**Background**

A heavy workshop moves dies, coils and machine parts between bays. Its cranes serve one bay each, and forklifts of that capacity don't fit the aisles. It needs a battery-powered flatbed transfer cart, steered by radio, without rails or trailing cable. A crane loads it, and the operator walks beside it.

**Goals**

- Carry 10 t on a base of 500 x 500 mm or on four feet of 120 x 120 mm, with the load's centre within 100 mm of the deck's middle.
- Offer a flat deck of at least 2.7 x 1.8 m, no higher than 550 mm.
- Turn within a circle of 6.2 m.
- Laden, reach 18 m/min on the level, start on a 5% ramp, hold there without power, and stop within 200 mm from full speed on the level.
- Drive for four hours on the level between charges.
- Obey the transmitter from 50 m, all round.
- Bump a wall, laden and at full speed, without damage to the controls.

**Constraints**

- At most 3.5 x 2.2 m overall and 3000 kg unladen; 50 mm of ground clearance.
- 48 V, to suit the site's chargers; 4.4 kW of rated drive power.
- The cart is craned unladen, by a four-leg sling of 2.5 m legs with swivel hoist rings M20 x 30 (2.5 t each, foot 46 mm).
- Smooth concrete floor indoors, with dust, chips and drips.
- Stops on the transmitter and at both ends of the cart; no single fault may defeat a stop.
- With a flat battery, the cart must still roll clear.
- Battery service with the cart on its wheels, and nothing over 40 kg to lift by hand.
- 120 carts a year, at a middle price. Processes and suppliers are open.

The designer's answer:

**What 10 t on a low deck asks**

1. **Load cases.** The cart is estimated at 2680 kg, so 12.68 t rolls. At a rolling resistance of 0.02, a 5% ramp takes 12,680 x 9.81 x 0.07 = 8.7 kN. With the load 100 mm off centre and the casters at their worst angle, a drive wheel carries about 42 kN and a caster tyre 21.5 kN.

**Steering without height to spare**

2. **Two fixed drive wheels steer by their speed difference; two casters follow.** A powered turntable would also steer. But a caster with 300 mm wheels already fills the 500 mm under the deck's top, and the same stack over a 400 mm drive wheel needs 600 mm. The cart turns about the middle of its drive axle and sweeps a radius of 2.78 m.

3. **Deep girders stand beside the wheels.** The worst girder moment is about 98.1 kN x 2.25 m / 4 x 0.56 = 31 kN m. A straight beam over the drive wheels has only 90 mm of height. As a 140 mm wide box with 10 mm walls it would see 275 MPa, above the 235 MPa yield of S235. The girders have two 10 mm webs and are 300 mm deep at the waist. There the stress is 31e6 x 152 / 90e6 = 52 MPa, and about 60 just beside the middle, where openings in both webs overlap.

4. **Six channels of 160 x 65 x 8 cross between the girders.** A centred load on 500 mm shares two of them: 49 kN x (400 - 62.5) mm / 100,000 mm3 = 165 MPa, without the deck's help. With the load 100 mm toward one of them, that beam takes 0.73 of it and would see 240 MPa alone, above the yield of S235, so the beams are S355, for 355 / 240 = 1.5; the deck and stiffeners welded to them help. Stiffeners, ribs and bearers leave no deck panel between the beams wider than 270 mm, so the 10 mm plate can take feet.

**Torque at two wheels**

5. **Gear motors.** Each wheel has a 2.2 kW, 1500 rpm motor and a 90 to 1 reducer, which gives 16.7 rpm and 21 m/min. Rated torque is 14 x 90 x 0.85 = 1070 N m; the ramp needs 8.7 kN x 0.2 m / 2 = 870. The hardest case is a laden spin from rest, when the casters must scrub round: about 2200 N m a wheel by estimate, against a peak of 2650 and a reducer rated at 2700.

6. **Each wheel runs between two bearings.** Overhung, the axle would bend with 42 kN x 147 mm = 6.2 kN m. Between bearings it is 42 x 294 / 4 = 3.1 kN m, or 51 MPa at 85 mm diameter. A sideways scrape of 29 kN at the tyre about doubles that. The outer spherical roller bearing locates; the inner one floats 1 mm each way. Four housings hang from machined seats, on picked shims that bring them into line.

7. **The reducer hangs on the axle.** A torque arm 237 mm long holds it, with 11.2 kN at the peak. Its rubber bush sits in a clevis on the last beam, so frame and axle needn't line up exactly. The axle is 42CrMo4, with 1 and 2 mm radii at its shoulders.

8. **Twin caster wheels.** Two wheels, each 100 mm wide, turn separately as the fork swings; one wide wheel would scrub. The trail is 140 mm, so the wheels sweep about 300 mm and pass through pockets in the inner webs. Rubber pads of 15 mm soften shocks.

9. **Brakes.** Spring-applied brakes give 16 x 90 = 1440 N m a wheel; holding the ramp takes 620. Two handles at the rear free them by cable.

**A battery boxed in by beams**

10. **Lead-acid cells, served from above.** Twenty-four 2 V, 180 Ah cells store 8.6 kWh at a moderate price. Their poles rise 102 mm above the beams' undersides, and only 65 mm is free under the tray, so taking them out below would mean craning the cart. Two flush hatch covers open the deck instead. With its ribs a cover weighs 33 kg, and a cell 11.9 kg. The cells' gas leaves through holes high in the rear beams and slots in the rear plate.

11. **Lifting points flush with the deck.** A sling from a lug under the side band would bear on the band's edge. Four bosses tapped M20, at x ±965 and y ±790 mm, let the sling start above every edge. Legs of 2.5 m stand at 60 degrees; if two carry everything, each takes 26.3 / 2 / sin 60° = 15.2 kN, against the ring's 24.5.

**Power, signals and stops**

12. **Two boxes.** The control box at the front holds receiver, logic board and safety relay. The power box at the rear holds isolator, contactor and motor controllers on an aluminium plate that spreads their heat. Battery leads are 35 mm2 for 105 A rated, with a 160 A fuse. Between the boxes, cables run most of the way in steel conduits, clear of casters and wheels, with bushes at the pipe ends.

13. **Two stop channels** run through the receiver and both stop buttons. One relay contact drops brakes and controller enables, the other the main contactor, so each alone takes the motors' torque away. The brakes' feed also runs through an auxiliary contact on the contactor, so each closes the brakes too.

**Making 120 a year**

- Frame: laser-cut plate, folded strips and sawn sections in S235, with S355 for the deck, hatch covers, beams and stiffeners, MAG welded. This needs no dedicated tooling beyond fixtures. Wheel seats are faced loose, then tapped and reamed by one jig after welding.
- Hubs and bearing housings: sand-cast ductile iron with draft, machined at the fits.
- Axles, caps, spacers and sleeves: turned; running surfaces ground.
- Caster plates and forks: laser-cut S355, milled where the swivel bearing seats.
- Boxes: folded 2 mm DC01, powder coated.
- Bought: motors, reducers, controllers, bearings, seals, tyres, buffers, cells, switchgear.

**Assembly and service**

1. Weld each girder, closing it with the inner web; join both with beams, conduits and seats; add deck, bosses, bands, end plates and the front buffers' blocks; machine by jig and paint.
2. With the frame upside down, bolt in the wheel sets built on the bench, then gear motors, torque arms, casters and the empty tray.
3. Turn the frame over; fit both boxes and pull the cables.
4. Lower the cells in, clamp and link them, close the hatch, mate the battery plug, and then add the side covers and buffers.
5. For service, pull that plug behind the right vent cover before opening the hatch. Grease nipples sit on the bearing caps and caster axles.

**Check against the brief**

- 10 t: girders and drive tyres met on an even floor (about 60 of 235 MPa, 42 of 55 kN). The caster tyres miss it: 21.5 of 22 kN holds only if twin wheels share equally, and there is no suspension, so the floor must be even. The brief only calls it smooth: how much load a dip shifts to the other wheels has to be worked out from the frame's stiffness, and the floor's flatness asked of the buyer, before release. A wheel that takes 52% already has 43 x 0.52 = 22.4 kN, so stronger tyres must be ordered, to a measured share and with the load that a dip adds. Local stress around the deck is estimated at up to 220 MPa; to be tested under load. S235 would leave only 235 / 220 = 1.07, so deck, hatch covers, beams and stiffeners are S355, for 355 / 220 = 1.6.
- Deck 3.0 x 2.0 m, 500 mm high: met.
- Overall 3.21 x 2.0 m: met. Mass 2680 kg: met by estimate; to be weighed.
- Turning circle 5.6 m: met in size; the laden spin is to be tested.
- Speed 21 m/min: met. Ramp start: 10.7 kN rated against 8.7 to keep moving; breaking away takes more, with the peak in reserve; to be tested. Holding: met.
- Stopping: 14.4 kN on 12.68 t gives 54 mm, plus brake delay and rotor inertia; to be tested.
- Four hours: 2.5 kN x 0.35 m/s is 0.87 kW. At an assumed 68% efficiency, 80% of the charge lasts 5.4 h; to be tested.
- Radio from 50 m all round: missed, because the aerial hangs under the front and the cart's own shadow likely hides it from the rear. A second aerial must go at the rear, with a receiver that takes both; its place and its cable's way to the control box have to be worked out. The girders hide the front one from the sides too, so reception there is to be tested with both.
- Wall bump: 770 J to absorb. The buffers have 55 mm free before the controls at both ends. Flat on the front plate they would have only 21 mm before the stop button, too little for soft buffers, so the front ones stand on welded blocks of 34 mm. Whether 55 mm is enough is to be tested with the drives still pushing, by up to 2 x 2650 N m / 0.2 m = 26.5 kN.
- Ground clearance 65 mm: met.
- 48 V and 4.4 kW: met.
- Hoist rings: met.
- Indoor dust, chips and drips: gaskets and glands close the boxes, and the motors are IP54; to be tested.
- Stops at both ends and on the transmitter, with two channels: provided. That no single fault defeats a stop is to be tested, above all whether the brakes close when only the contactor opens. Their feed runs through an auxiliary contact on it; without that they could stay open, and the cart would roll on.
- Rolling clear: the brakes release without power; the gears' drag is to be tested.
- Battery service, 33 kg at most: met.
- Volume of 120: met by the chosen processes. Price: not costed.

Two further dangers remain. The end of the reducer's keyway has an estimated fatigue safety of about 1.1 in a laden spin and just under 1 at the motor's peak, which lasts only parts of a turn. A break there also costs that wheel its brake, so a shrink disc must replace the key; its room has to be worked out, and so has the fatigue safety of the axle's shoulder close by, which bends more. And a single piece 300 mm square, set right on a front corner, can tip the cart from about 3.9 t if that caster has swung inward, so loads belong in the middle. Feet under the girders' ends, as low as the 50 mm of clearance allows, must catch the deck; their strength, and whether the load slides, have to be worked out.

The model below doesn't yet have the stronger caster tyres, the second aerial, the shrink discs and the feet, and all four hold up its release, as does the open question of the floor's flatness.

design.py (build123d, millimetres) builds the pieces and their assembly, and ends with product, the parts list, where each made piece names the folder of its shop programs. Its other words: bodies: what moves as one, the first standing still; joins: how the copies of a body hold; joints: a tree, each at 0 in the pose drawn; stops: copies that meet at the end of a range; loops: pins that close a linkage; couples: gears, screws, belts and cables; rolls: how it runs on the floor; cables: drawn only; order: each copy with the way it comes from, and how far; show: about six seconds of the product at work; along: threaded on before the wire is fixed; carries: the load of its use; yearly: how many are made in a year; spec: the ratings, loads, sizes and flows of such a product; drives: what moves each axis; tools: tool points with their payload. Part 1 of 5:

FILE: design.py
"""Remote-controlled trackless battery transfer cart for 10 t.

A welded deck on two box girders, two geared drive wheels that steer by their speed difference,
and two twin-wheel casters. X runs across the deck, Y along it; the control box is at the front, -Y,
and the power box with the motor controllers at the rear.
"""
import math

from build123d import *


SIDES = (1, -1)  # right, left
X, Y, Z = (1, 0, 0), (0, 1, 0), (0, 0, 1)
DOWN = (0, 0, -1)
ON_BASE = (Align.CENTER, Align.CENTER, Align.MIN)
UNDER_TOP = (Align.CENTER, Align.CENTER, Align.MAX)
CLEAR = {3: 3.2, 4: 4.5, 5: 5.5, 6: 6.6, 8: 9, 10: 11, 12: 13.5, 16: 17.5, 20: 22}  # clearance holes by thread
LEAD_IN, EDGE = 1, 0.5  # chamfers

# ---- Deck, end plates and side bands
LENGTH, WIDTH, HEIGHT = 3000, 2000, 500
PLATE = 10
UNDER = HEIGHT - PLATE  # the deck's underside
INSIDE = LENGTH / 2 - PLATE  # the end plates' inner faces
BAND_LOW, BAND_T, BAND_BEND = 380, 6, 8
END_LOW, END_TAPER = 180, 45
STAR_X, STAR_Z, STAR_R, STAR_ROOT = 600, 310, 55, 21
OPENING_Z, OPENING_L, OPENING_H = 332, 650, 115
GAS_SLOT, GAS_SLOT_X, GAS_SLOT_Z = (140, 24), (530, 700), 466  # the cells' gas leaves by these, high in the rear plate
BUFFER_X, BUFFER_Z, BUFFER_D, BUFFER_L = 880, 280, 100, 90
BUFFER_STUD, BUFFER_HOLE, BUFFER_SEAT_H, BUFFER_SEAT_T = (16, 35), 22, 120, 25
BUFFER_BLOCK_T = 34  # the front buffers stand on blocks, for 55 of stroke before the stop button

# ---- Box girders
GIRDER_OUT = 940
GIRDER_IN = 800
GIRDER_GAP = GIRDER_OUT - GIRDER_IN - 2 * PLATE
GIRDER_MID = (GIRDER_OUT + GIRDER_IN) / 2
WAIST_Y, WAIST_Z = 520, 190
BELLY_FROM, BELLY_TO, BELLY_Z, EDGE_R = 850, 1150, 90, 300
FLANGE_INSET, FLANGE_BEND = 12, 15  # the bottom flange lies this far above the webs' edge
VENT_W, VENT_L, VENT_Z, VENT_PITCH = 18, 220, 292, 37
VENT_COVER, VENT_COVER_T, VENT_COVER_Z, VENT_COVER_HOLES = (340, 140), 3, 305, (304, 100)
HATCH = (270, 118)  # in the outer web behind the vent cover
WINDOW_Y, WINDOW_W, WINDOW_H, WINDOW_R, EDGING_T, EDGING_LIP = 155, 80, 130, 20, 1.5, 5  # from the girder into the battery bay
GILL_Y, GILL_L, GILL_ANGLE, GILL_PITCH = 520, 160, 50, 50
LUG_Y, LUG_T, LUG_EYE, LUG_EYE_Z = 790, 20, 30, 335
LUG_LOW, LUG_TOE, LUG_SLANT, LUG_R = 255, 5, 45, 30  # its lower edge slants down to the web
STRAP_Y, STRAP_W, STRAP_T, STRAP_LOW = 1080, 20, 10, 95
GREASE_HOLE, GREASE_HOLE_Y = 40, -990
SIDE_BOSS_Y, SIDE_BOSS_Z = -1350, 205
BOSS_D, BOSS_T, BOSS_SPIGOT, BOSS_THREAD, BOSS_HOLE = 56, 8, 30, 16, 30.3
COVER_D, COVER_T, COVER_HOLE, COVER_PCD = 130, 10, 70, 100
POCKET_L = 410  # room for the outer bearing housing in the girder
CASTER_POCKET_Y = (-1370, -795)  # the casters swing through the inner webs here
DIAPHRAGM_LOW, SNIPE = 134, 15

# ---- Axes
TRACK, DRIVE_Y, WHEEL_D, WHEEL_W = 1400, 1000, 400, 180  # track and wheel
AXLE_Z = WHEEL_D / 2
CASTER_X, CASTER_Y, TRAIL = 610, -1110, 140  # a long trail, so that the drives swing the laden casters from rest
CASTER_D, CASTER_W, CROWN_R, TWIN_PITCH = 300, 100, 200, 108
CASTER_Z = CASTER_D / 2

# ---- Cross beams and what lies between them
BEAM_H, BEAM_W, BEAM_T, BAY = 160, 65, 8, 440
BEAM_LOW = UNDER - BEAM_H
CASTER_BAY = -1070
BAYS = (CASTER_BAY, 0, DRIVE_Y)  # a channel stands at each side of a bay, with its back to it
BEAM_TAPS, BEAM_GAUGE = (690, 750), 35  # M8 in the lower flange, within an arm's reach under the girders
CONDUIT_X, CONDUIT_Z, CONDUIT_D, CONDUIT_WALL, CONDUIT_HOLE, CONDUIT_OVER = 70, 375, 60.3, 2.9, 60.5, 20  # 2 inch pipe
POWER_CONDUIT_X, REAR_CONDUIT_Z = 710, 447  # the rear conduits pass over the wheels and reducers
CONDUIT_Y, REAR_CONDUIT_Y = CASTER_BAY + BAY / 2 - CONDUIT_OVER, BAY / 2 - CONDUIT_OVER  # their front ends
CONDUIT_L, REAR_CONDUIT_L = -CASTER_BAY - BAY + 2 * CONDUIT_OVER, DRIVE_Y + 2 * CONDUIT_OVER
GAS_HOLE, GAS_HOLE_X, GAS_HOLE_Z = 40, (140, 350, 470, 610), 458  # 100 cm2 in each rear beam, above the cells' valves and poles
STIFFENER_H, STIFFENER_X, BAY_STIFFENER_H, BAY_STIFFENER_T = 100, 275, 45, 25  # in the bays they clear cells and reducers
FRONT_SPAN, REAR_SPAN = -CASTER_BAY - BAY - 2 * BEAM_T, DRIVE_Y - BAY - 2 * BEAM_T
SEAT_Z, SEAT_PLATE, SEAT_T, SEAT_WEB_T = 307, 25, 24, 20
SHIM_T, SHIM_DOWEL_HOLE = 2, 13  # shims of 0.5 to 4 are picked to bring the four housings into line; the middle one is drawn
HANGER_X, HANGER_W, HANGER_LOW = 172, 40, 225

# ---- Battery hatch and lifting bosses, flush with the deck
HATCH_COVER, HATCH_GAP, HATCH_R, HATCH_EDGE = (665, 498), 1, 10, 0.3  # one cover over each bank of cells
HATCH_X = (HATCH_COVER[0] + HATCH_GAP) / 2  # a cover's middle
HATCH_RIB_PITCH, HATCH_RIB_PLAY = 210, 8
HATCH_THREAD, HATCH_SCREW_L, HATCH_TAP_DEPTH = 8, 20, 16
HATCH_SCREW_INSET, HATCH_SCREW_PITCH, HATCH_EYE_PITCH = 17, 360, 468
SUNK = 0.3  # screws in the deck end so far under it
HATCH_HEAD, HATCH_KEY = 2.24 * HATCH_THREAD, (5, 3)  # ISO 10642: head, and flats and depth of its socket
MIDDLE_BEARER_W, END_BEARER_W, END_BEARER_X = 60, 40, 655  # an end bearer stands between the last gas hole and the power conduit
HOIST_BAR, HOIST_L, HOIST_SLOT = 50, 100, (52, 51)  # a lifting boss's square bar is set against the web and one end of its slot in the deck
HOIST_THREAD, HOIST_TAP_DEPTH = 20, 36  # for a swivel hoist ring M20 x 30 of 2.5 t, with a foot of 46
HOIST_POINTS = (2 * GIRDER_OUT + HOIST_BAR, 2 * LUG_Y)  # above the lugs, against the outer webs
BLANKING_L, BLANKING_KEY = 20, (10, 7.8)  # ISO 4026: length, and flats and depth of its socket

# ---- Wheel set, measured outward from the middle of the wheel
HUB_D, HUB_RIM, HUB_BOSS, HUB_WEB, HUB_BORE, HUB_LEAD = 280, 240, 140, 28, 85, 32
BAND_WALL = 10  # steel band of a press-on tyre
HUB_KNURL = 30  # length of the straight knurl that bites into the band; drawn smooth
TYRE_GRIP, HUB_GRIP, JOURNAL_GRIP = 0.08, 0.08, 0.02  # interference on the diameter
CAST_DRAFT, HOUSING_DRAFT, CAST_R = 2, 1, 6
ROLLER_BORE, ROLLER_OD, ROLLER_W = 80, 140, 33  # spherical roller bearing 22216
FLOAT = 1  # play of the inner bearing to each side
HOUSING_S, HOUSING_W, HOUSING_D, HOUSING_SHOULDER = 102, 90, 184, 28
HOUSING_CAST_W, CAP_SEAT, HOUSING_CLAMPS = 93, 190, [(s * 98, 88) for s in SIDES]  # the last: holes by which it is clamped for boring
BARREL_W = 66  # the barrel ends short of the foot, so that the locknut stands out for its hook spanner
HOUSING_MID = HOUSING_S + HOUSING_W / 2
FOOT_H, FOOT_L, FOOT_T, FOOT_STOCK, FOOT_BLEND = SEAT_Z - SHIM_T - AXLE_Z, 300, 33, 4, 16
FOOT_BOLTS, FOOT_GRIP, SPOT_D = (244, 46), 30, 42
DOWEL_D, DOWEL_L, DOWEL_PITCH, DOWEL_IN = 12, 35, 160, 18  # the last: depth in the housing
CAP_D, CAP_T, CAP_CUP, CAP_PCD, CAP_BORE, CAP_SCREWS = 180, 30, 16, 162, 126, 6  # the cup covers the locknut
BEARING_S = HOUSING_S + HOUSING_SHOULDER
BLIND_SPIGOT = BARREL_W - HOUSING_SHOULDER - ROLLER_W
OPEN_SPIGOT = BLIND_SPIGOT - 2 * FLOAT
BIG_SEAL, SMALL_SEAL = (100, 120, 12), (70, 90, 10)  # DIN 3760: shaft, bore, width
SEAL_ANGLE, BIG_CONES, SMALL_CONES = 20, (3, 1), (2, 0.5)  # their lead-ins to DIN 3760: angle, and depth on the shaft and in the bore
SEAL_LIP, SEAL_PASS, BIG_SEAL_PASS = 3, 76, 112  # the shoulders that the seals are pressed against: width, and bores
NIPPLE_R = 56
AXLE_NUT, CASTER_NUT = (75, 2, 98, 14), (45, 1.5, 65, 13)  # KMK15 and KMK9: thread, pitch, outside, width
RELIEF_L, RELIEF_DEPTH = 4, 1.5
AXLE_OUT, AXLE_IN = 180, -457
ROOT_R, REDUCER_ROOT_R = 1, 2  # radii at the drive axle's shoulders and thread reliefs, and at the shoulder of its reducer seat
WHEEL_KEY, DRIVE_KEY = (22, 14, 140, 9), (18, 11, 180, 7)  # DIN 6885 A: width, height, length, depth in the shaft
REDUCER_S, REDUCER_BORE, REDUCER_L, REDUCER_FACE, OUTPUT_D, GEAR_R = -350, 60, 240, 110, 85, 105
REDUCER_X = TRACK / 2 + REDUCER_S
RATIO, INPUT_Y, INPUT_Z = 90, -250, -10
MOTOR_FLANGE, MOTOR_PCD, MOTOR_SPIGOT, MOTOR_FLANGE_T = 250, 215, 180, 14  # IEC B5
MOTOR_SHAFT, MOTOR_L, MOTOR_D, FIN_R = 28, 266, 150, 85
MOTOR_BOX_X, POWER_GLAND_Z, HALL_GLAND_Z, BRAKE_LEAD_Z = 125, -105, -150, -300
BRAKE_D, BRAKE_PCD, BRAKE_OUTLET_X, BRAKE_INLET = 128, 112, 95, (98, 0, -192)  # the last: where its lead enters the terminal box
LEVER_PIVOT, LEVER_ARM, LEVER_TURN, ANCHOR_Z = -72, 63, 12, -232  # the brake's release lever, and the anchor of its cable
RELEASE_Z, RELEASE_THREAD, RELEASE_HOLE, RELEASE_TAIL, RELEASE_STROKE = 280, 16, 16.5, 60, 13  # pull handles in the rear plate
RELEASE_X, RELEASE_GRIP = REDUCER_X - LEVER_PIVOT + LEVER_ARM, 27  # the grips leave the buffers 55 of stroke
ARM_T, ARM_PCD, ARM_PILOT, ARM_R, ARM_EYE, ARM_EYE_R = 15, 170, 130, 105, (170, 165), 45
TORQUE_LUG_T, TORQUE_LUG_R, CLEVIS_GAP = 20, 35, 60  # two lugs, welded on a spacer, are a clevis in which the arm's bush finds its own place
RIB_W, RIB_SNIPE = 50, 10  # a rib stands in the beam behind each lug
EYE_D, EYE_L, EYE_THREAD, EYE_HEAD = 20, 100, (16, 22), (30, 14)  # shoulder screw ISO 7379; its nut seats on the shoulder
EYE_PLAY, EYE_NECK, EYE_SOCKET = 0.03, (13.2, 4.8), (10, 8.8)
ARM_SWING = 25  # the arm is fitted so far ahead of its place, and swung back into the clevis
BUSH_D, BUSH_OUTER, BUSH_L = 50, 48, 55  # lengths of the outer and the inner sleeve
END_WASHER_D, END_WASHER_T = 78, 8  # its bolt only retains the reducer, and is tightened to 40 N m with thread locker

# ---- Casters
RING_BORE, RING_OD, RING_H, RING_PITCH = 160, 295, 35, 227.5  # crossed roller ring
RING_INNER_PCD, RING_OUTER_PCD, RING_HOLES, RING_SINK = 184, 270, 12, 10.8
FORK_Z, FORK_T, FORK_LAND, FORK_LAND_D, FORK_SPIGOT = 322, 20, 2, 212, 3
FORK_W, FORK_BACK, FORK_FRONT, FORK_NOSE = 276, 115, -70, (70, -118)
CHEEK_T, CHEEK_R, CHEEK_TOP = 20, 55, (-60, 105)
CHEEK_JIG, JIG_HOLE = [(-120, 125), (-55, 125)], 20  # holes by which the welding jig holds a cheek
RING_Z = FORK_Z + FORK_T + FORK_LAND
TOP_W, TOP_T, TOP_RECESS, TOP_HOLE, TOP_BOLTS = 340, 25, 4, 236, 260
TOP_Z, TOP_RECESS_D = RING_Z + RING_H - TOP_RECESS, RING_OD + 0.2
PAD_T, SLEEVE_D, SLEEVE_BORE, SLEEVE_HOLE, SLEEVE_HEAD, SLEEVE_HEAD_T = 15, 30, 21, 30.5, 44, 5
SLEEVE_L = TOP_T + PAD_T
CASTER_SEAT_Z, CASTER_SEAT_W = TOP_Z + TOP_T + PAD_T, 2 * (GIRDER_IN - CASTER_X)
GUSSET_X, GUSSET_T = 60, 12
TWIN_D, TWIN_RIM, TWIN_BOSS, TWIN_WEB, TWIN_LEAD, TWIN_BAND = 220, 190, 126, 20, 24, 8
TAPER_BORE, TAPER_OD, TAPER_T, TAPER_B, TAPER_C = 50, 90, 21.75, 20, 17  # taper roller bearing 30210
TWIN_SHOULDER, TWIN_RELIEF, TWIN_RELIEF_L, TWIN_WAIST = 16, 78, 4, 62  # the waist holds the distance sleeve in line for the axle
SEAL_RING_L, SEAL_RING_BORE = TWIN_PITCH / 2 - TWIN_SHOULDER - TAPER_T, TAPER_BORE + 0.1
DISTANCE_L, DISTANCE_D = 2 * (TWIN_SHOULDER + TAPER_T - TAPER_B), 60
FORK_HALF = TWIN_PITCH + CHEEK_T  # welded on a mandrel 0.6 wider than its wheels, and drawn in by the axle's nut; drawn so
PIN_HEAD, PIN_HEAD_T, PIN_END, PIN_PLAY, PIN_CONE = 66, 10, FORK_HALF + 16, 0.03, 2.5
GREASE_WAY, GREASE_CROSS, NIPPLE_THREAD = 9, 5, 10
GREASE_GROOVE = (54, 6)  # diameter and width

# ---- Battery
CELL_T, CELL_W, CELL_H, POST_Y, POST_H = 65, 198, 340, 50, 22  # traction cell 3 PzV
BANK_X, BANK_CELLS, CELL_PLAY = 150, 6, 2
LINER_H, LINER_T, LINER_UP = 200, 3, 130
BANK_L, TRAY_IN = BANK_CELLS * CELL_T + 2 * CELL_PLAY, 2 * (CELL_W + CELL_PLAY)
TRAY_Z, TRAY_T, TRAY_L, TRAY_SPAN, TRAY_BEND = 65, 5, 1110, 560, 5
WING_L, WING_TOE, WING_HEEL = 1560, 30, 205  # walls and flanges run on past the floor to the bolts: length, and heights of the slanted edge
SLING_HOLE, SLING_AT = 40, (640, 190)  # for the crane's hooks: from the tray's middle, and from its underside
HORN_W, HORN_PLAY, HORN_H, HORN_TAPER = 55, 5, 365, (40, 30)  # horns on the end walls lead the tray in between the beams
TRAY_SLOT, WASHER_T, DRAIN_D = (20, 11), 4, 20  # the slots take up what welding and bending leave between the beams
CELL_Z = TRAY_Z + TRAY_T
TONGUE_W, TAB_L, TAB_HOLE = 60, 40, 27
CLAMP_W, CLAMP_T, CUSHION_T, CUSHION_SQUEEZED = 30, 8, 12, 8
CLAMP_UP = CELL_H + CUSHION_SQUEEZED  # from the tray's floor
POLE_Y = CELL_W / 2 - POST_Y
FUSE_Z, FUSE_SCREWS, FUSE_STUDS = 267, 104, 70  # fuse and plug sit in the right girder, behind its vent cover
PLUG_Z, PLUG_W, PLUG_L, PLUG_T, PLUG_NOSE, PLUG_PITCH, PLUG_SCREW_Y = 330, 56, 79, 25, 12, 28, 30  # two-pole plug for 175 A

# ---- Control box, in its own frame: z from its back toward the door, y up
BOX_W, BOX_H, SHEET, SHEET_BEND, CORNER_GAP = 400, 240, 2, 2, 0.4
BOX_BACK = CASTER_BAY - BAY / 2 - BEAM_W - PLATE
BOX_PLAY, DOOR_FRONT, DOOR_DEPTH, DOOR_GAP = 2, LENGTH / 2 + 30, 18, 3
DOOR_FACE = DOOR_FRONT + BOX_BACK
BOX_DEPTH = DOOR_FACE - DOOR_DEPTH - DOOR_GAP - SHEET
RIM_W, GASKET_T, GASKET_W = 18, 4, 16
HINGE_D, HINGE_L, HINGE_PIN, HINGE_Y, HINGE_PLAY, HINGE_FOOT, DOOR_SWING = 10, 40, 5, 75, 1, 6, 110
HINGE_AT = (-(BOX_W + HINGE_D) / 2 - HINGE_PLAY, 0, DOOR_FACE - HINGE_D / 2)  # at the door's front edge
STAY_PIVOT, STAY_PEG, STAY_Y = (-130, DOOR_FACE - 12), (20, 112), -98  # x and z of the door stay's ends, and its height
STAY_W, STAY_PLAY, STAY_SHOULDER, STAY_LUG, STAY_BLOCK = 18, 0.2, 7, (20, 18, 5), (40, 20, 16)
METER_AT, METER_BEZEL, METER_BODY = (-132, 63), (68, 34), (60, 26)
KNOB_AT, STOP_AT, LATCH_AT = (-126, -15), (15, -10), (148, -32)
LATCH_PLATE, LATCH_RISE, LATCH_HANDLE = (32, 80), 22, (18, 54, 5)
LATCH_D, LATCH_FLAT, CAM_L, CAM_W, CAM_T, CAM_SQUARE = 19, 16, 45, 19, 4, 8
PANEL_HOLE = 22.3  # IEC 60947-5-1 hole for 22 mm devices
BOX_BOLT_Y = 85
GLAND_Y, GLAND_X = -88, {"drives": -50, "rear": -10, "switchgear": 30, "supply": 123}
GLAND_SIZES = {20: (25, 17, 12, 26), 32: (36, 26, 20, 41)}  # by thread: flats, height of the hexagon, bore, flats of the nut
GLAND_PLAY = 0.3
LAMP_Z, SOCKET_Z, SOCKET_HOLE, SOCKET_SCREWS, SOCKET_T = 85, 52, 26, 76, 24
AERIAL_X, AERIAL_Z, AERIAL_HOLE = -185, 30, 6.5  # the aerial hangs from the box's floor, and reaches below the front plate's edge
STANDOFF_L, STANDOFF_D = 12, {3: 4.2, 4: 7.1}  # self-clinching standoffs
CLINCH = (6.4, 8.7, 2)  # self-clinching nut M5: shank, body, height
BACK_PLATE, BACK_PLATE_T, BACK_PLATE_Y, BACK_PLATE_HOLES = (316, 176), 4, 17, (300, 156)
MOUNT_Z, EAR_T = STANDOFF_L + BACK_PLATE_T, 4
# Devices on the back plate: middle, turn, distance between its two screws and between its studs, width, height
CONTROL_GEAR = {
    "converter": ((58, 30), 0, 86, 0, 64, 35),
    "receiver": ((-88, 72), 90, 110, 0, 56, 40),
    "safety relay": ((122, 30), 0, 98, 0, 45, 80),
    "control terminals": ((75, -50), 90, 90, 0, 30, 32),
}
BOARD_AT, BOARD_SIZE, BOARD_T, BOARD_HOLES, BOARD_R = (-65, -20), (150, 90), 1.6, (140, 80), 2
BOARD_Z = 2 * STANDOFF_L
PLUGS = {  # keyed 3.81 mm headers on the logic board
    "drives": (-45, -35), "rear": (-8, -35), "switchgear": (32, -35), "safety": (67, -8), "supply": (52, 36), "pilot": (24, 36),
    "receiver": (-12, 36), "door": (-48, 36), "lamp": (-67, 18),
}

# ---- Power box in the rear plate, in its own frame: z from its back toward the lid, y up
POWER_W, POWER_H, POWER_DEPTH, POWER_Z, POWER_PLAY = 800, 220, 140, 320, 5
FLANGE_SIZE, FLANGE_T, FLANGE_BOLTS = (866, 250), 6, (840, 140)
LID_GASKET_T, LID_GASKET_SQUEEZED, LID_PITCH = 3, 2, 155
PANEL_Z, GROMMET_HOLE = POWER_DEPTH + FLANGE_T + LID_GASKET_SQUEEZED, 50
COOLER_W, COOLER_H, COOLER_T, COOLER_BOLTS = 756, 176, 8, [(x, y) for x in (-360, -120, 120, 360) for y in (-35, 35)]
COOLER_NOTCHES = [(-170, -10, -52), (130, 250, 8)]  # for the glands: left, right, top
COOLER_Z = SHEET + COOLER_T
CONTROLLER_X, CONTROLLER_SIZE, CONTROLLER_BASE, CONTROLLER_HOLES, CONTROLLER_STUD_X = (66, 314), (120, 170, 32), 5, (100, 156), -40
SOCKETS, SOCKET_H = {"motor": (0, -44, 32), "sensors": (38, -58, 16), "in": (-34, -58, 18), "out": (38, -12, 18)}, 12  # a controller's plugs: x, y, diameter
PLUS_Y, MINUS_Y, STUD_Z, STUD_L, STUD_SEAT = 60, 15, 40, 14, 16  # the M8 studs stand in two rows, at one height
LINK_W, LINK_T, LINK_PITCH = 20, 3, 50  # flat copper from stud to stud
CABLE_LUG_W, CABLE_LUG_T, CABLE_LUG_D, CABLE_LUG_L, CABLE_LUG_Z = 17, 2.5, 12.5, 42, 6.5  # DIN 46235, 35 mm2 for M8
ISOLATOR_STUDS, ISOLATOR_NECK, CONTACTOR_STUDS, BUSBAR_STUDS = 72, 44, 60, 40
FEED_X = CONTROLLER_X[0] + CONTROLLER_STUD_X - LINK_PITCH  # the studs that feed the controllers
FUSES_X = FEED_X - CONTACTOR_STUDS - LINK_PITCH - FUSE_STUDS / 2
POWER_GEAR = {  # as the devices of the control box
    "isolator": ((FUSES_X - (FUSE_STUDS + ISOLATOR_STUDS) / 2 - LINK_PITCH, PLUS_Y), 90, 104, ISOLATOR_STUDS, 50, 32),
    "fuses": ((FUSES_X, PLUS_Y), 90, FUSE_SCREWS, FUSE_STUDS, 36, 32),
    "contactor": ((FEED_X - CONTACTOR_STUDS / 2, PLUS_Y), 90, 98, CONTACTOR_STUDS, 42, 32),
    "busbar": ((FEED_X - BUSBAR_STUDS / 2, MINUS_Y), 90, 76, BUSBAR_STUDS, 24, 30),
    "precharge": ((-100, -24), 90, 80, 0, 36, 32),
    "power terminals": ((-265, -45), 90, 120, 0, 30, 32),
}
GEAR = {**CONTROL_GEAR, **POWER_GEAR}
POWER_GLANDS = {"drives": (-30, -72), "lamp": (-70, -72), "switchgear": (-110, -72), "supply": (-150, -72), "right": (150, -85), "left": (230, -85)}
MOTOR_GLANDS = [(190, -20), (190, -68)]
BATTERY_GLAND_Z = COOLER_Z + STUD_Z + CABLE_LUG_Z  # in the end wall, in line with the lugs

# ---- Niche in the rear plate, in its own frame: z from its back outward, y up
NICHE_X, NICHE_Z, NICHE_W, NICHE_H, NICHE_R = -725, 325, 100, 190, 10
NICHE_DEPTH = 70  # the lamp ends flush with the plate, and the stop button's head 65 short of the buffers' faces
NICHE_T, NICHE_BEND, NICHE_LAP = 5, 5, 5
NICHE_LAMP_Y, STATION_Y = -50, 43
STATION_SIZE, STATION_BASE, STATION_LID, STATION_R = (72, 80), 36, 20, 6  # emergency stop station
STATION_SCREWS, STATION_POSTS, STATION_TAP_DEPTH = 48, (58, 66), 12
STATION_ENTRY_Z, STATION_CONTACTS = 18, (20, 38, 34)


# ======== Helpers

def place(origin, z=Z, x=None):
    """A copy's place: its origin, and the ways in which its z and x point."""
    return Plane(origin, x_dir=x or (Y if z[0] else X), z_dir=z).location


def grid(across, along):
    """The four corners of a hole pattern."""
    return [(i * across / 2, j * along / 2) for i in SIDES for j in SIDES]


def circle_of(diameter, count, start=0):
    """Holes evenly spaced on a pitch circle."""
    turns = [math.radians(start + 360 * k / count) for k in range(count)]
    return [(diameter / 2 * math.cos(a), diameter / 2 * math.sin(a)) for a in turns]


def half_section(*corners):
    """What is revolved about z, from its (radius, z) corners."""
    with BuildSketch(Plane.XZ) as section:
        Polygon(*corners, align=None)
    return section.sketch


def rims(part, *where):
    """The round edges about z at the given (diameter, z)."""
    return [e for e in part.edges().filter_by(GeomType.CIRCLE) if math.hypot(e.arc_center.X, e.arc_center.Y) < 0.01
            and any(abs(2 * e.radius - d) < 0.2 and abs(e.arc_center.Z - z) < 0.01 for d, z in where)]


def cone_length(depth):
    return abs(depth) / math.tan(math.radians(SEAL_ANGLE))


def seal_cone(d, depth, z, way):
    """The corner that a seal's lead-in takes off the diameter d, from z along way; a negative depth suits a bore."""
    return half_section((d / 2 - depth, z), (d / 2, z), (d / 2, z + way * cone_length(depth)))


def corners_at(sketch, *points):
    """The sketch's corners that lie nearest to the points."""
    return [sketch.vertices().sort_by_distance((*p, 0))[0] for p in points]


def strip(middle, t, bend, plane=Plane.XZ):
    """The section of a strip t thick, bent at each corner of its middle line with the inside radius bend."""
    line = [Vector(p) for p in middle]
    ways = [(b - a).normalized() for a, b in zip(line, line[1:])]
    turns = [(ways[max(k - 1, 0)], ways[min(k, len(ways) - 1)]) for k in range(len(line))]
    across = [Vector(0, 0, 1).cross(a + b) * (t / 2 / (1 + a.dot(b))) for a, b in turns]
    with BuildSketch(plane) as section:
        Polygon(*[p - n for p, n in zip(line, across)], *[p + n for p, n in zip(line, across)][::-1], align=None)
        for p, n, (a, b) in list(zip(line, across, turns))[1:-1]:
            inward = n if a.cross(b).Z > 0 else -n
            fillet(section.vertices().sort_by_distance(p + inward)[0], bend)
            fillet(section.vertices().sort_by_distance(p - inward)[0], bend + t)
    return section.sketch


def channel_line(width, depth, t):
    """Middle line of a U that stands on z = 0."""
    return [(-(width - t) / 2, depth), (-(width - t) / 2, t / 2), ((width - t) / 2, t / 2), ((width - t) / 2, depth)]


def hat_line(inside, depth, span, t):
    """Middle line of a U with two outward flanges, whose upper faces lie at depth."""
    leg, top = (inside + t) / 2, depth - t / 2
    return [(-span / 2, top), (-leg, top), (-leg, t / 2), (leg, t / 2), (leg, top), (span / 2, top)]


def pan(width, height, depth):
    """Four walls folded up from the sheet, meeting edge to edge."""
    root = SHEET + SHEET_BEND
    with BuildPart() as part:  # its corners are TIG welded shut before coating; drawn as folded
        for plane, size, other in ((Plane.XZ, width, height), (Plane.YZ, height, width)):
            extrude(strip(channel_line(size, depth, SHEET), SHEET, SHEET_BEND, plane), other / 2 - root, both=True)
            with BuildSketch(plane):
                with Locations(*[(s * (size - SHEET) / 2, (depth + root) / 2) for s in SIDES]):
                    Rectangle(SHEET, depth - root)
            extrude(amount=other / 2 - SHEET - CORNER_GAP / 2, both=True)
    return part.part


def bar(length, width, t):
    with BuildPart() as part:
        Box(length, width, t, align=ON_BASE)
    return part.part


def ring(outside, bore, length, edge=EDGE):
    with BuildPart() as part:
        Cylinder(outside / 2, length, align=ON_BASE)
        Hole(bore / 2)
        if edge:
            chamfer(part.edges().filter_by(GeomType.CIRCLE), edge)
    return part.part


# ======== Deck and girders

def make_deck():
    with BuildPart() as deck:
        Box(WIDTH, LENGTH, PLATE, align=ON_BASE)
        with BuildSketch():  # the hatch covers and the lifting bosses fill these openings flush
            RectangleRounded(2 * HATCH_COVER[0] + 3 * HATCH_GAP, HATCH_COVER[1] + 2 * HATCH_GAP, HATCH_R + HATCH_GAP)
            with Locations(*grid(HOIST_POINTS[0], HOIST_POINTS[1] + HOIST_SLOT[1] - HOIST_BAR)):
                Rectangle(*HOIST_SLOT)
        extrude(amount=PLATE, mode=Mode.SUBTRACT)
    return deck.part


def end_outline():
    """An end plate with its stars and the holes for the buffers' studs."""
    half = [(WIDTH / 2 - END_TAPER, END_LOW), (WIDTH / 2, BAND_LOW), (WIDTH / 2, UNDER)]
    star = [p for pair in zip(circle_of(2 * STAR_R, 5, 90), circle_of(2 * STAR_ROOT, 5, 126)) for p in pair]
    with BuildSketch() as outline:
        Polygon(*half, *[(-x, z) for x, z in half[::-1]], align=None)
        with Locations(*[(s * STAR_X, STAR_Z) for s in SIDES]):
            Polygon(*star, align=None, mode=Mode.SUBTRACT)
        fillet([v for v in outline.vertices() if any(abs(math.hypot(v.X - s * STAR_X, v.Y - STAR_Z) - STAR_R) < 0.1 for s in SIDES)], 0.6)
        with Locations(*[(s * BUFFER_X, BUFFER_Z) for s in SIDES]):
            Circle(BUFFER_HOLE / 2, mode=Mode.SUBTRACT)
    return outline.sketch


def make_front_plate():
    with BuildPart() as plate:
        extrude(end_outline(), PLATE)
        with BuildSketch():
            with Locations((0, OPENING_Z)):
                SlotOverall(OPENING_L, OPENING_H)
                RectangleRounded(BOX_W + 2 * BOX_PLAY, BOX_H + 2 * BOX_PLAY, BOX_PLAY)
        extrude(amount=PLATE, mode=Mode.SUBTRACT)
    return plate.part


def make_rear_plate():
    with BuildPart() as plate:
        extrude(end_outline(), PLATE)
        with BuildSketch():
            with Locations((0, POWER_Z)):
                RectangleRounded(POWER_W + 2 * POWER_PLAY, POWER_H + 2 * POWER_PLAY, POWER_PLAY)
                with Locations(*grid(*FLANGE_BOLTS)):
                    Circle(8 / 2)  # tapped M8
            with Locations(*[(s * x, GAS_SLOT_Z) for s in SIDES for x in GAS_SLOT_X]):
                SlotOverall(*GAS_SLOT)
            with Locations(*[(s * RELEASE_X, RELEASE_Z) for s in SIDES]):
                Circle(RELEASE_HOLE / 2)
            with Locations((NICHE_X, NICHE_Z)):
                RectangleRounded(NICHE_W, NICHE_H, NICHE_R)
        extrude(amount=PLATE, mode=Mode.SUBTRACT)
    return plate.part


NICHE_LINE = channel_line(NICHE_W + 2 * (NICHE_LAP + NICHE_T), NICHE_DEPTH - PLATE + NICHE_T, NICHE_T)
NICHE_L, STATION_TAPS = NICHE_H + 2 * NICHE_LAP, [(s * STATION_SCREWS / 2, STATION_Y) for s in SIDES]


def make_niche():
    with BuildPart() as niche:  # open above for the stop's cable, and below for dirt
        extrude(strip(NICHE_LINE, NICHE_T, NICHE_BEND), NICHE_L / 2, both=True)
        with Locations((0, NICHE_LAMP_Y)):
            Hole(PANEL_HOLE / 2)
        with Locations(*STATION_TAPS):
            Hole(4 / 2)  # tapped M4
    return niche.part


BAND_LINE = [(0, BAND_T / 2), (WIDTH / 2 - GIRDER_OUT - BAND_T / 2, BAND_T / 2), (WIDTH / 2 - GIRDER_OUT - BAND_T / 2, UNDER - BAND_LOW)]


def make_side_band():
    with BuildPart() as band:
        extrude(strip(BAND_LINE, BAND_T, BAND_BEND), INSIDE, both=True)
    return band.part


GIRDER_EDGE = [(-INSIDE, END_LOW), (-BELLY_TO, BELLY_Z), (-BELLY_FROM, BELLY_Z), (-WAIST_Y, WAIST_Z),
               (WAIST_Y, WAIST_Z), (BELLY_FROM, BELLY_Z), (BELLY_TO, BELLY_Z), (INSIDE, END_LOW)]
POCKET_WALL_Y = [DRIVE_Y + s * (POCKET_L + PLATE) / 2 for s in (-1, 1)]
BELLY_WALL_Y, WAIST_WALL_Y = [*POCKET_WALL_Y, CASTER_POCKET_Y[1] + PLATE / 2], [CASTER_POCKET_Y[0] - PLATE / 2, -BAY / 2, BAY / 2]
COVER_SCREWS = circle_of(COVER_PCD, 4, 45)
VENT_SCREWS = [(y, VENT_COVER_Z + z) for y, z in grid(*VENT_COVER_HOLES)]
FUSE_TAPS, PLUG_TAPS = [(s * FUSE_SCREWS / 2, FUSE_Z) for s in SIDES], [(-PLUG_SCREW_Y, PLUG_Z + s * PLUG_PITCH / 2) for s in SIDES]


def web_outline():
    """A fish-bellied web with the hole through which the caster's axle is greased."""
    with BuildSketch() as outline:
        Polygon(*GIRDER_EDGE, (INSIDE, UNDER), (-INSIDE, UNDER), align=None)
        fillet(corners_at(outline, *GIRDER_EDGE[1:-1]), EDGE_R)
        with Locations((GREASE_HOLE_Y, CASTER_Z)):
            Circle(GREASE_HOLE / 2, mode=Mode.SUBTRACT)
    return outline.sketch


def make_outer_web():
    with BuildPart() as web:
        extrude(web_outline(), PLATE)
        with BuildSketch():
            with Locations((0, VENT_COVER_Z)):
                RectangleRounded(*HATCH, VENT_W / 2)
            with Locations(*VENT_SCREWS):
                Circle(6 / 2)  # tapped M6
            for s in SIDES:
                with Locations(*[(s * (GILL_Y + k * GILL_PITCH), VENT_Z) for k in (-1, 0, 1)]):
                    SlotOverall(GILL_L, VENT_W, rotation=s * GILL_ANGLE)
            with Locations((SIDE_BOSS_Y, SIDE_BOSS_Z)):
                Circle(BOSS_HOLE / 2)
            with Locations((DRIVE_Y, AXLE_Z)):
                Circle(COVER_HOLE / 2)
                with Locations(*COVER_SCREWS):
                    Circle(8 / 2)  # tapped M8
        extrude(amount=PLATE, mode=Mode.SUBTRACT)
    return web.part


def make_vent_cover():
    with BuildPart() as cover:
        with BuildSketch():
            RectangleRounded(*VENT_COVER, 8)
            with Locations((0, VENT_Z - VENT_COVER_Z)):
                with GridLocations(0, VENT_PITCH, 1, 3):
                    SlotOverall(VENT_L, VENT_W, mode=Mode.SUBTRACT)
        extrude(amount=VENT_COVER_T)
        with Locations(*grid(*VENT_COVER_HOLES)):
            Hole(CLEAR[6] / 2)
    return cover.part


def make_inner_web():
    corner = (Align.MIN, Align.MIN)
    with BuildPart() as web:
        extrude(web_outline(), PLATE)
        with BuildSketch():
            with Locations((DRIVE_Y - POCKET_L / 2, 0)):
                Rectangle(POCKET_L, SEAT_Z + SEAT_T, align=corner)
            with Locations((CASTER_POCKET_Y[0], 0)):
                RectangleRounded(CASTER_POCKET_Y[1] - CASTER_POCKET_Y[0], BEAM_LOW, 30, align=corner)
            with Locations(*[(s * WINDOW_Y, VENT_COVER_Z) for s in SIDES]):
                RectangleRounded(WINDOW_W, WINDOW_H, WINDOW_R)  # for the battery's air and its leads
            for taps, d in ((FUSE_TAPS, 4), (PLUG_TAPS, 6)):
                with Locations(*taps):
                    Circle(d / 2)  # tapped M4 and M6
        extrude(amount=PLATE, mode=Mode.SUBTRACT)
    return web.part


def make_top_flange():
    return bar(2 * INSIDE, GIRDER_GAP, PLATE)


def edge_z(y):
    """Height of the webs' lower edge."""
    (y0, z0), (y1, z1) = next(pair for pair in zip(GIRDER_EDGE, GIRDER_EDGE[1:]) if y <= pair[1][0])
    return z0 + (z1 - z0) * (y - y0) / (y1 - y0)


FLANGE_END = INSIDE - 2
FLANGE_LINE = [(y, edge_z(y) - WAIST_Z + PLATE / 2) for y in (BELLY_WALL_Y[2], -WAIST_Y, WAIST_Y, BELLY_WALL_Y[0])]
TAIL_SLOPE = math.atan2(END_LOW - BELLY_Z, INSIDE - BELLY_TO)
TAIL_L, TAIL_Y = 285, (POCKET_WALL_Y[1] + FLANGE_END) / 2


def make_bottom_flange():
    with BuildPart() as flange:
        extrude(strip(FLANGE_LINE, PLATE, FLANGE_BEND), GIRDER_GAP / 2, both=True)
    return flange.part


def make_tail_flange():
    return bar(TAIL_L, GIRDER_GAP, PLATE)


def diaphragm(height):
    """A wall across the girder that hangs from the top flange; its corners are sniped for the long welds."""
    with BuildPart() as wall:
        Box(GIRDER_GAP, height, PLATE, align=(Align.CENTER, Align.MAX, Align.MIN))
        chamfer(wall.edges().filter_by(Axis.Z), SNIPE)
    return wall.part


def make_belly_diaphragm():
    return diaphragm(UNDER - PLATE - DIAPHRAGM_LOW)


def make_waist_diaphragm():
    return diaphragm(UNDER - 2 * PLATE - WAIST_Z - FLANGE_INSET)


def make_seat_gusset():
    return diaphragm(UNDER - PLATE - SEAT_Z - SEAT_T)


def make_lifting_lug():
    """Its eye is pulled outward or away from the deck: to turn the frame over, and to lash the cart down. Upright, the cart hangs by its lifting bosses."""
    out, low = WIDTH / 2 - GIRDER_OUT, LUG_LOW - BAND_LOW
    knee = (out, low + (out - LUG_TOE) * math.tan(math.radians(LUG_SLANT)))
    with BuildPart() as lug:
        with BuildSketch() as outline:
            Polygon((0, 0), (0, low), (LUG_TOE, low), knee, (out, 0), align=None)
            fillet(corners_at(outline, knee), LUG_R)
            with Locations((out / 2 - 2, LUG_EYE_Z - BAND_LOW)):
                Circle(LUG_EYE / 2, mode=Mode.SUBTRACT)
        extrude(amount=LUG_T)
    return lug.part


def make_lifting_boss():
    """The seat of a swivel hoist ring. It stands on the outer web inside the band and ends flush with the deck, so that the sling starts above every edge."""
    with BuildPart() as boss:
        Box(HOIST_BAR, HOIST_BAR, HOIST_L, align=UNDER_TOP)
        CounterSinkHole(HOIST_THREAD / 2, HOIST_THREAD / 2 + LEAD_IN, HOIST_TAP_DEPTH, 90)  # tapped M20
    return boss.part


def make_web_strap():
    return bar(BAND_LOW - STRAP_LOW, STRAP_W, STRAP_T)


def make_tapped_boss():
    with BuildPart() as boss:
        Cylinder(BOSS_D / 2, BOSS_T, align=ON_BASE)
        Cylinder(BOSS_SPIGOT / 2, PLATE, align=UNDER_TOP)
        chamfer(rims(boss, (BOSS_D, BOSS_T), (BOSS_SPIGOT, -PLATE)), LEAD_IN)
        Hole(BOSS_THREAD / 2)  # tapped M16
    return boss.part


def make_axle_cover():
    with BuildPart() as cover:
        Cylinder(COVER_D / 2, COVER_T, align=ON_BASE)
        with Locations(*COVER_SCREWS):
            Hole(CLEAR[8] / 2)
    return cover.part


def make_buffer():
    r, groove = BUFFER_D / 2, 4
    with BuildPart() as buffer:
        Cylinder(r, BUFFER_L, align=ON_BASE)
        fillet(rims(buffer, (BUFFER_D, BUFFER_L)), 6)
        with Locations((0, 0, BUFFER_L / 3), (0, 0, 2 * BUFFER_L / 3)):
            Torus(r + groove / 2, 1.5 * groove, mode=Mode.SUBTRACT)
        Cylinder(BUFFER_STUD[0] / 2, BUFFER_STUD[1], align=UNDER_TOP)  # M16 stud
    return buffer.part


def make_buffer_block():
    return ring(BUFFER_D, BUFFER_STUD[0], BUFFER_BLOCK_T, 0)  # tapped M16


def make_buffer_seat():
    with BuildPart() as seat:  # spans the girder's end, and leads a buffer's blow into both webs
        Box(GIRDER_GAP, BUFFER_SEAT_H, BUFFER_SEAT_T, align=ON_BASE)
        with Locations((BUFFER_X - GIRDER_MID, 0)):
            Hole(BUFFER_STUD[0] / 2)  # tapped M16
    return seat.part


# ======== Cross members and seats

BEAM_HOLES = [s * x for s in SIDES for x in BEAM_TAPS]


BEAM_MID = BEAM_LOW + BEAM_H / 2
CROSS_BEAM_HOLES = [(s * CONDUIT_X, CONDUIT_Z, CONDUIT_HOLE) for s in SIDES]  # x, z, diameter

REAR_CONDUIT_X = (CONDUIT_X, -CONDUIT_X, POWER_CONDUIT_X)
VENT_BEAM_HOLES = [*[(s * x, REAR_CONDUIT_Z, CONDUIT_HOLE) for s in SIDES for x in (CONDUIT_X, POWER_CONDUIT_X)],
                   *[(s * x, GAS_HOLE_Z, GAS_HOLE) for s in SIDES for x in GAS_HOLE_X]]


def beam(web_holes):
    with BuildPart() as channel:
        with BuildSketch(Plane.YZ):
            Rectangle(BEAM_W, BEAM_H, align=(Align.MIN, Align.CENTER))
            with Locations((BEAM_T, 0)):
                Rectangle(BEAM_W, BEAM_H - 2 * BEAM_T, align=(Align.MIN, Align.CENTER), mode=Mode.SUBTRACT)
        extrude(amount=GIRDER_IN, both=True)
        with BuildSketch(Plane.XZ):
            for x, z, d in web_holes:
                with Locations((x, z - BEAM_MID)):
                    Circle(d / 2)
        extrude(amount=-BEAM_T, mode=Mode.SUBTRACT)
        with Locations(*[(x, BEAM_GAUGE, BEAM_T - BEAM_H / 2) for x in BEAM_HOLES]):
            Cylinder(8 / 2, BEAM_T, align=UNDER_TOP, mode=Mode.SUBTRACT)  # tapped M8
    return channel.part


def make_cross_beam():
    return beam(CROSS_BEAM_HOLES)


def make_vent_beam():
    return beam(VENT_BEAM_HOLES)


def make_bay_stiffener():
    return bar(BAY, BAY_STIFFENER_H, BAY_STIFFENER_T)


def coped_stiffener(span):
    """A stiffener whose ends reach under the channels' upper flanges to their webs."""
    with BuildPart() as stiffener:
        with BuildSketch() as outline:
            Rectangle(span, STIFFENER_H, align=(Align.CENTER, Align.MAX))
            with Locations(*[(s * span / 2, 0) for s in SIDES]):
                RectangleRounded(2 * (BEAM_W - BEAM_T + 3), 2 * (BEAM_T + 1), 3, mode=Mode.SUBTRACT)
            chamfer(corners_at(outline, *[(s * span / 2, -BEAM_T) for s in SIDES]), 6)
        extrude(amount=PLATE)
    return stiffener.part


def make_front_stiffener():
    return coped_stiffener(FRONT_SPAN)


def make_rear_stiffener():
    return coped_stiffener(REAR_SPAN)


def make_conduit():
    return ring(CONDUIT_D, CONDUIT_D - 2 * CONDUIT_WALL, CONDUIT_L, 0)


def make_rear_conduit():
    return ring(CONDUIT_D, CONDUIT_D - 2 * CONDUIT_WALL, REAR_CONDUIT_L, 0)


def make_conduit_bush():
    r = CONDUIT_D / 2 - CONDUIT_WALL
    with BuildPart() as bush:  # keeps the cables off the pipe's cut edge
        revolve(half_section((r - 2, -15), (r, -15), (r, 0), (CONDUIT_D / 2, 0), (CONDUIT_D / 2, 4), (r - 2, 4)), Axis.Z)
        fillet(rims(bush, (2 * r - 4, 4)), 3)
        chamfer(rims(bush, (2 * r, -15)), LEAD_IN)
    return bush.part


SEAT_FROM, SEAT_TO = GIRDER_IN - TRACK / 2 - HOUSING_MID, GIRDER_OUT - PLATE - TRACK / 2 - HOUSING_MID
SEAT_TAPS, SEAT_DOWELS = grid(*FOOT_BOLTS), [(s * DOWEL_PITCH / 2, 0) for s in SIDES]


def make_wheel_seat():
    with BuildPart() as seat:
        with Locations((0, SEAT_FROM, 0)):
            Box(POCKET_L, SEAT_TO - SEAT_FROM, SEAT_T, align=(Align.CENTER, Align.MIN, Align.MIN))
        with Locations(*SEAT_TAPS):
            Hole(20 / 2)  # tapped M20
        with Locations(*SEAT_DOWELS):
            Hole(DOWEL_D / 2)  # H7
    return seat.part


def make_housing_shim():
    with BuildPart() as shim:
        Box(FOOT_L, HOUSING_W, SHIM_T, align=ON_BASE)
        with Locations(*SEAT_TAPS):
            Hole(CLEAR[20] / 2)
        with Locations(*SEAT_DOWELS):
            Hole(SHIM_DOWEL_HOLE / 2)
    return shim.part


def make_seat_web():
    return bar(BAY, UNDER - SEAT_Z - SEAT_T, SEAT_WEB_T)


def make_torque_lug():
    """A cheek of the clevis. It stands on the last beam's web from the lower flange up to the bay's stiffener."""
    r, back, top = TORQUE_LUG_R, BAY / 2 - ARM_EYE[0], UNDER - BAY_STIFFENER_H - AXLE_Z - ARM_EYE[1]
    with BuildPart() as lug:
        with BuildSketch() as outline:
            with Locations((-r, -r)):
                Rectangle(r + back, r + top, align=(Align.MIN, Align.MIN))
            fillet(corners_at(outline, (-r, -r)), r)
        extrude(amount=TORQUE_LUG_T)
        Hole(EYE_D / 2)  # H7, reamed in line after welding
    return lug.part


def make_beam_rib():
    with BuildPart() as rib:  # its corners are sniped for the channel's roots
        Box(RIB_W, BEAM_H - 2 * BEAM_T, PLATE, align=(Align.MIN, Align.CENTER, Align.MIN))
        chamfer(rib.edges().filter_by(Axis.Z).group_by(Axis.X)[0], RIB_SNIPE)
    return rib.part


CASTER_TAPS = [(x, y + CASTER_Y - CASTER_BAY) for x, y in grid(TOP_BOLTS, TOP_BOLTS)]


def make_caster_seat():
    with BuildPart() as seat:
        Box(CASTER_SEAT_W, BAY, SEAT_PLATE, align=ON_BASE)
        with Locations(*CASTER_TAPS):
            Hole(20 / 2)  # tapped M20
    return seat.part


def make_caster_gusset():
    return bar(BAY, UNDER - CASTER_SEAT_Z - SEAT_PLATE, GUSSET_T)


HANGER_L = UNDER - HANGER_LOW
HANGER_TAPS = [OPENING_Z + s * BOX_BOLT_Y - HANGER_LOW - HANGER_L / 2 for s in SIDES]


def make_box_hanger():
    with BuildPart() as hanger:
        Box(HANGER_L, HANGER_W, PLATE, align=ON_BASE)
        with Locations(*[(x, 0) for x in HANGER_TAPS]):
            Hole(8 / 2)  # tapped M8
    return hanger.part


# ======== Wheel sets

def hub_pocket(rim, boss, web, top):
    """The cast hollow at one side of a hub's web, with draft."""
    lean = (top - web / 2) * math.tan(math.radians(CAST_DRAFT))
    floor = [(boss / 2, web / 2), (rim / 2, web / 2)]
    with BuildSketch(Plane.XZ) as pocket:
        Polygon(*floor, (rim / 2 + lean, top), (boss / 2 - lean, top), align=None)
        fillet(corners_at(pocket, *floor), CAST_R)
    return pocket.sketch


def hub(seat, width, lead, rim, boss, web):
    """A webbed wheel centre; the tyre is pressed on over the slimmer lead-in, and onto a straight knurl at the far end."""
    r, half = (seat + TYRE_GRIP) / 2, width / 2
    with BuildPart() as part:
        revolve(half_section((0, -half), (r - LEAD_IN, -half), (r, LEAD_IN - half), (r, half - lead - 2), (seat / 2 - 0.5, half - lead),
                             (seat / 2 - 0.5, half - LEAD_IN), (seat / 2 - 0.5 - LEAD_IN, half), (0, half)), Axis.Z)
        pocket = hub_pocket(rim, boss, web, half)
        revolve(pocket, Axis.Z, mode=Mode.SUBTRACT)
        revolve(pocket.mirror(Plane.XY), Axis.Z, mode=Mode.SUBTRACT)
    return part.part


HUB_KEYWAY = HUB_BORE / 2 + WHEEL_KEY[1] - WHEEL_KEY[3] + 0.4


def make_drive_hub():
    with BuildPart() as part:
        add(hub(HUB_D, WHEEL_W, HUB_LEAD, HUB_RIM, HUB_BOSS, HUB_WEB))
        Hole(HUB_BORE / 2)
        chamfer(rims(part, *[(HUB_BORE, s * WHEEL_W / 2) for s in SIDES]), LEAD_IN)
        Box(HUB_KEYWAY, WHEEL_KEY[0], WHEEL_W, align=(Align.MIN, Align.CENTER, Align.CENTER), mode=Mode.SUBTRACT)
    return part.part


def tyre_band(bore, wall, width):
    with BuildPart() as band:
        Cylinder(bore / 2 + wall, width)
        Hole(bore / 2)
        chamfer(rims(band, *[(bore, s * width / 2) for s in SIDES]), 2)
    return band.part


def tread(bore, diameter, width, crown=0):
    """A crowned tread stands on a short, round patch, which scrubs less."""
    r, side = diameter / 2, width / 2 - 4
    shoulder = r - crown + math.sqrt(crown ** 2 - side ** 2) if crown else r
    with BuildPart() as tyre:
        with BuildSketch(Plane.XZ) as section:
            with BuildLine():
                Polyline((shoulder, side), (bore / 2, width / 2), (bore / 2, -width / 2), (shoulder, -side))
                if crown:
                    ThreePointArc((shoulder, -side), (r, 0), (shoulder, side))
                else:
                    Line((r, -side), (r, side))
            make_face()
            fillet(section.vertices().group_by(Axis.X)[-1], 8)
        revolve(axis=Axis.Z)
    return tyre.part


def make_drive_tyre_band():
    return tyre_band(HUB_D, BAND_WALL, WHEEL_W)


def make_drive_tyre():
    return tread(HUB_D + 2 * BAND_WALL, WHEEL_D, WHEEL_W)


JOURNAL = ROLLER_BORE + JOURNAL_GRIP  # m6
OUTER_END, INNER_END = BEARING_S + ROLLER_W - 1, 1 - BEARING_S - FLOAT - ROLLER_W  # each journal ends 1 inside its bearing
RELIEF_D = AXLE_NUT[0] - 2 * RELIEF_DEPTH
AXLE_STEPS = [  # diameter, and where that step ends
    (REDUCER_BORE - 0.02, REDUCER_S + REDUCER_L / 2), (SMALL_SEAL[0], -AXLE_OUT - FLOAT), (AXLE_NUT[0], INNER_END - RELIEF_L),
    (RELIEF_D, INNER_END), (JOURNAL, -BEARING_S - FLOAT), (BIG_SEAL[0], -WHEEL_W / 2), (HUB_BORE + HUB_GRIP, WHEEL_W / 2 - 2),
    (JOURNAL, OUTER_END), (RELIEF_D, OUTER_END + RELIEF_L), (AXLE_NUT[0], AXLE_OUT),
]
AXLE_ROOTS = [  # the inside corners between the steps: diameter, place, radius
    (min(d, next_d), end, ROOT_R if k else REDUCER_ROOT_R) for k, ((d, end), (next_d, _)) in enumerate(zip(AXLE_STEPS, AXLE_STEPS[1:]))
]
AXLE_TAP_DEPTH, AXLE_CENTRE = 36, 8
AXLE_CONES = {BIG_SEAL[0]: BIG_CONES[0], SMALL_SEAL[0]: SMALL_CONES[0]}  # the seals go on lip first, from the reducer's end
AXLE_KEYWAYS = [(WHEEL_KEY, HUB_BORE, 0), (DRIVE_KEY, REDUCER_BORE, REDUCER_S)]


def make_drive_axle():
    starts = [AXLE_IN, *[end for _, end in AXLE_STEPS]]
    with BuildPart() as axle:
        revolve(half_section((0, AXLE_IN), *[(d / 2, z) for (d, end), start in zip(AXLE_STEPS, starts) for z in (start, end)], (0, AXLE_OUT)), Axis.Z)
        chamfer(rims(axle, *[(AXLE_STEPS[k][0], starts[k]) for k in (0, 2, 4)], *[AXLE_STEPS[k] for k in (5, 6, 7, 9)]), LEAD_IN)
        for d, z, r in AXLE_ROOTS:
            fillet(rims(axle, (d, z)), r)
        for (d, _), start in zip(AXLE_STEPS, starts):
            if d in AXLE_CONES:
                revolve(seal_cone(d, AXLE_CONES[d], start, 1), Axis.Z, mode=Mode.SUBTRACT)
        for (width, _, length, depth), shaft, middle in AXLE_KEYWAYS:
            with BuildSketch(Plane.YZ.offset(shaft / 2 - depth)):
                with Locations((0, middle)):
                    SlotOverall(length, width, rotation=90)
            extrude(amount=depth + 1, mode=Mode.SUBTRACT)
        with Locations((0, 0, AXLE_IN)):
            Cylinder(16 / 2, AXLE_TAP_DEPTH, align=ON_BASE, mode=Mode.SUBTRACT)  # tapped M16
        with Locations((0, 0, AXLE_OUT)):
            Cone(0, AXLE_CENTRE / 2, AXLE_CENTRE / 2 / math.tan(math.radians(30)), align=UNDER_TOP, mode=Mode.SUBTRACT)  # 60 degree centre
    return axle.part


def parallel_key(width, height, length, _):
    with BuildPart() as key:
        with BuildSketch(Plane.YZ):
            SlotOverall(length, width, rotation=90)
        extrude(amount=height)
    return key.part


SPACER_L, SPACER_BORE = BEARING_S - WHEEL_W / 2, ROLLER_BORE + 0.1


def seal_sleeve(outside, bore, length, cone):
    """A ring on which a seal runs. It has a lead-in at each end, so that it fits either way round."""
    with BuildPart() as sleeve:
        add(ring(outside, bore, length, 0))
        chamfer(rims(sleeve, (bore, 0), (bore, length)), LEAD_IN)
        for z, way in ((0, 1), (length, -1)):
            revolve(seal_cone(outside, cone, z, way), Axis.Z, mode=Mode.SUBTRACT)
    return sleeve.part


def make_axle_spacer():
    return seal_sleeve(BIG_SEAL[0], SPACER_BORE, SPACER_L, BIG_CONES[0])


def make_end_washer():
    return ring(END_WASHER_D, CLEAR[16], END_WASHER_T, LEAD_IN)


def housing_outline(barrel):
    """The pedestal's foot as cast, with stock on its sole; with or without the barrel."""
    with BuildSketch() as outline:
        with Locations((0, FOOT_H - FOOT_T)):
            Rectangle(FOOT_L, FOOT_T + FOOT_STOCK, align=(Align.CENTER, Align.MIN))
        fillet(corners_at(outline, *[(s * FOOT_L / 2, FOOT_H - FOOT_T) for s in SIDES]), 4)
        if barrel:
            Circle(HOUSING_D / 2)
            fillet(corners_at(outline, *[(s * HOUSING_D / 4, FOOT_H - FOOT_T) for s in SIDES]), FOOT_BLEND)
    return outline.sketch


CAP_HOLES, CAP_TAP_DEPTH = circle_of(CAP_PCD, CAP_SCREWS), 20
BARREL_CAST_W = BARREL_W + HOUSING_CAST_W - HOUSING_W


def housing_casting():
    r = HOUSING_D / 2
    with BuildPart() as casting:
        extrude(housing_outline(False), HOUSING_CAST_W, taper=HOUSING_DRAFT)
        with BuildSketch(Plane.XZ) as room:  # for the cap
            Polygon((0, BARREL_CAST_W), (r, BARREL_CAST_W), (r + 1, HOUSING_CAST_W), (0, HOUSING_CAST_W), align=None)
            fillet(corners_at(room, (r, BARREL_CAST_W)), 3)
        revolve(axis=Axis.Z, mode=Mode.SUBTRACT)
        extrude(housing_outline(True), BARREL_CAST_W, taper=HOUSING_DRAFT)
    return casting.part


def make_bearing_housing():
    sole = Plane((0, FOOT_H, HOUSING_W / 2), x_dir=X, z_dir=Y)
    with BuildPart() as housing:
        add(housing_casting())
        split(bisect_by=sole, keep=Keep.BOTTOM)
        with Locations(*HOUSING_CLAMPS):
            Hole(CLEAR[10] / 2)
        with Locations((0, 0, BARREL_W)):
            Cylinder(CAP_SEAT / 2, CAP_T, align=ON_BASE, mode=Mode.SUBTRACT)
            CounterBoreHole(BIG_SEAL_PASS / 2, BIG_SEAL[1] / 2, BARREL_W - SEAL_LIP)  # H8 for the seal
            Hole(ROLLER_OD / 2, BARREL_W - HOUSING_SHOULDER)  # H7 for the bearing
            with Locations(*CAP_HOLES):
                Hole(8 / 2, CAP_TAP_DEPTH)  # tapped M8
        chamfer(rims(housing, (ROLLER_OD, BARREL_W)), LEAD_IN)
        revolve(seal_cone(BIG_SEAL[1], -BIG_CONES[1], HOUSING_SHOULDER, -1), Axis.Z, mode=Mode.SUBTRACT)
        with BuildSketch(sole):
            with Locations(*SEAT_TAPS):
                Circle(CLEAR[20] / 2)
        extrude(amount=-FOOT_T, mode=Mode.SUBTRACT)
        with BuildSketch(sole.offset(-FOOT_GRIP)):
            with Locations(*SEAT_TAPS):
                Circle(SPOT_D / 2)
        extrude(amount=-10, mode=Mode.SUBTRACT)
        with BuildSketch(sole):
            with Locations(*SEAT_DOWELS):
                Circle(DOWEL_D / 2)
        extrude(amount=-DOWEL_IN, mode=Mode.SUBTRACT)
    return housing.part


CAP_SPIGOT = ROLLER_OD - 0.05


def bearing_cap(spigot):
    with BuildPart() as cap:
        revolve(half_section((0, CAP_CUP), (CAP_BORE / 2, CAP_CUP), (CAP_BORE / 2, -spigot), (CAP_SPIGOT / 2, -spigot), (CAP_SPIGOT / 2, 0),
                             (CAP_D / 2, 0), (CAP_D / 2, CAP_T), (0, CAP_T)), Axis.Z)
        chamfer(rims(cap, (CAP_SPIGOT, -spigot), (CAP_D, CAP_T)), LEAD_IN)
        with Locations(*CAP_HOLES):
            Hole(CLEAR[8] / 2)
    return cap.part


def make_blind_cap():
    with BuildPart() as cap:
        add(bearing_cap(BLIND_SPIGOT))
        Hole(NIPPLE_THREAD / 2)  # tapped M10 x 1
    return cap.part
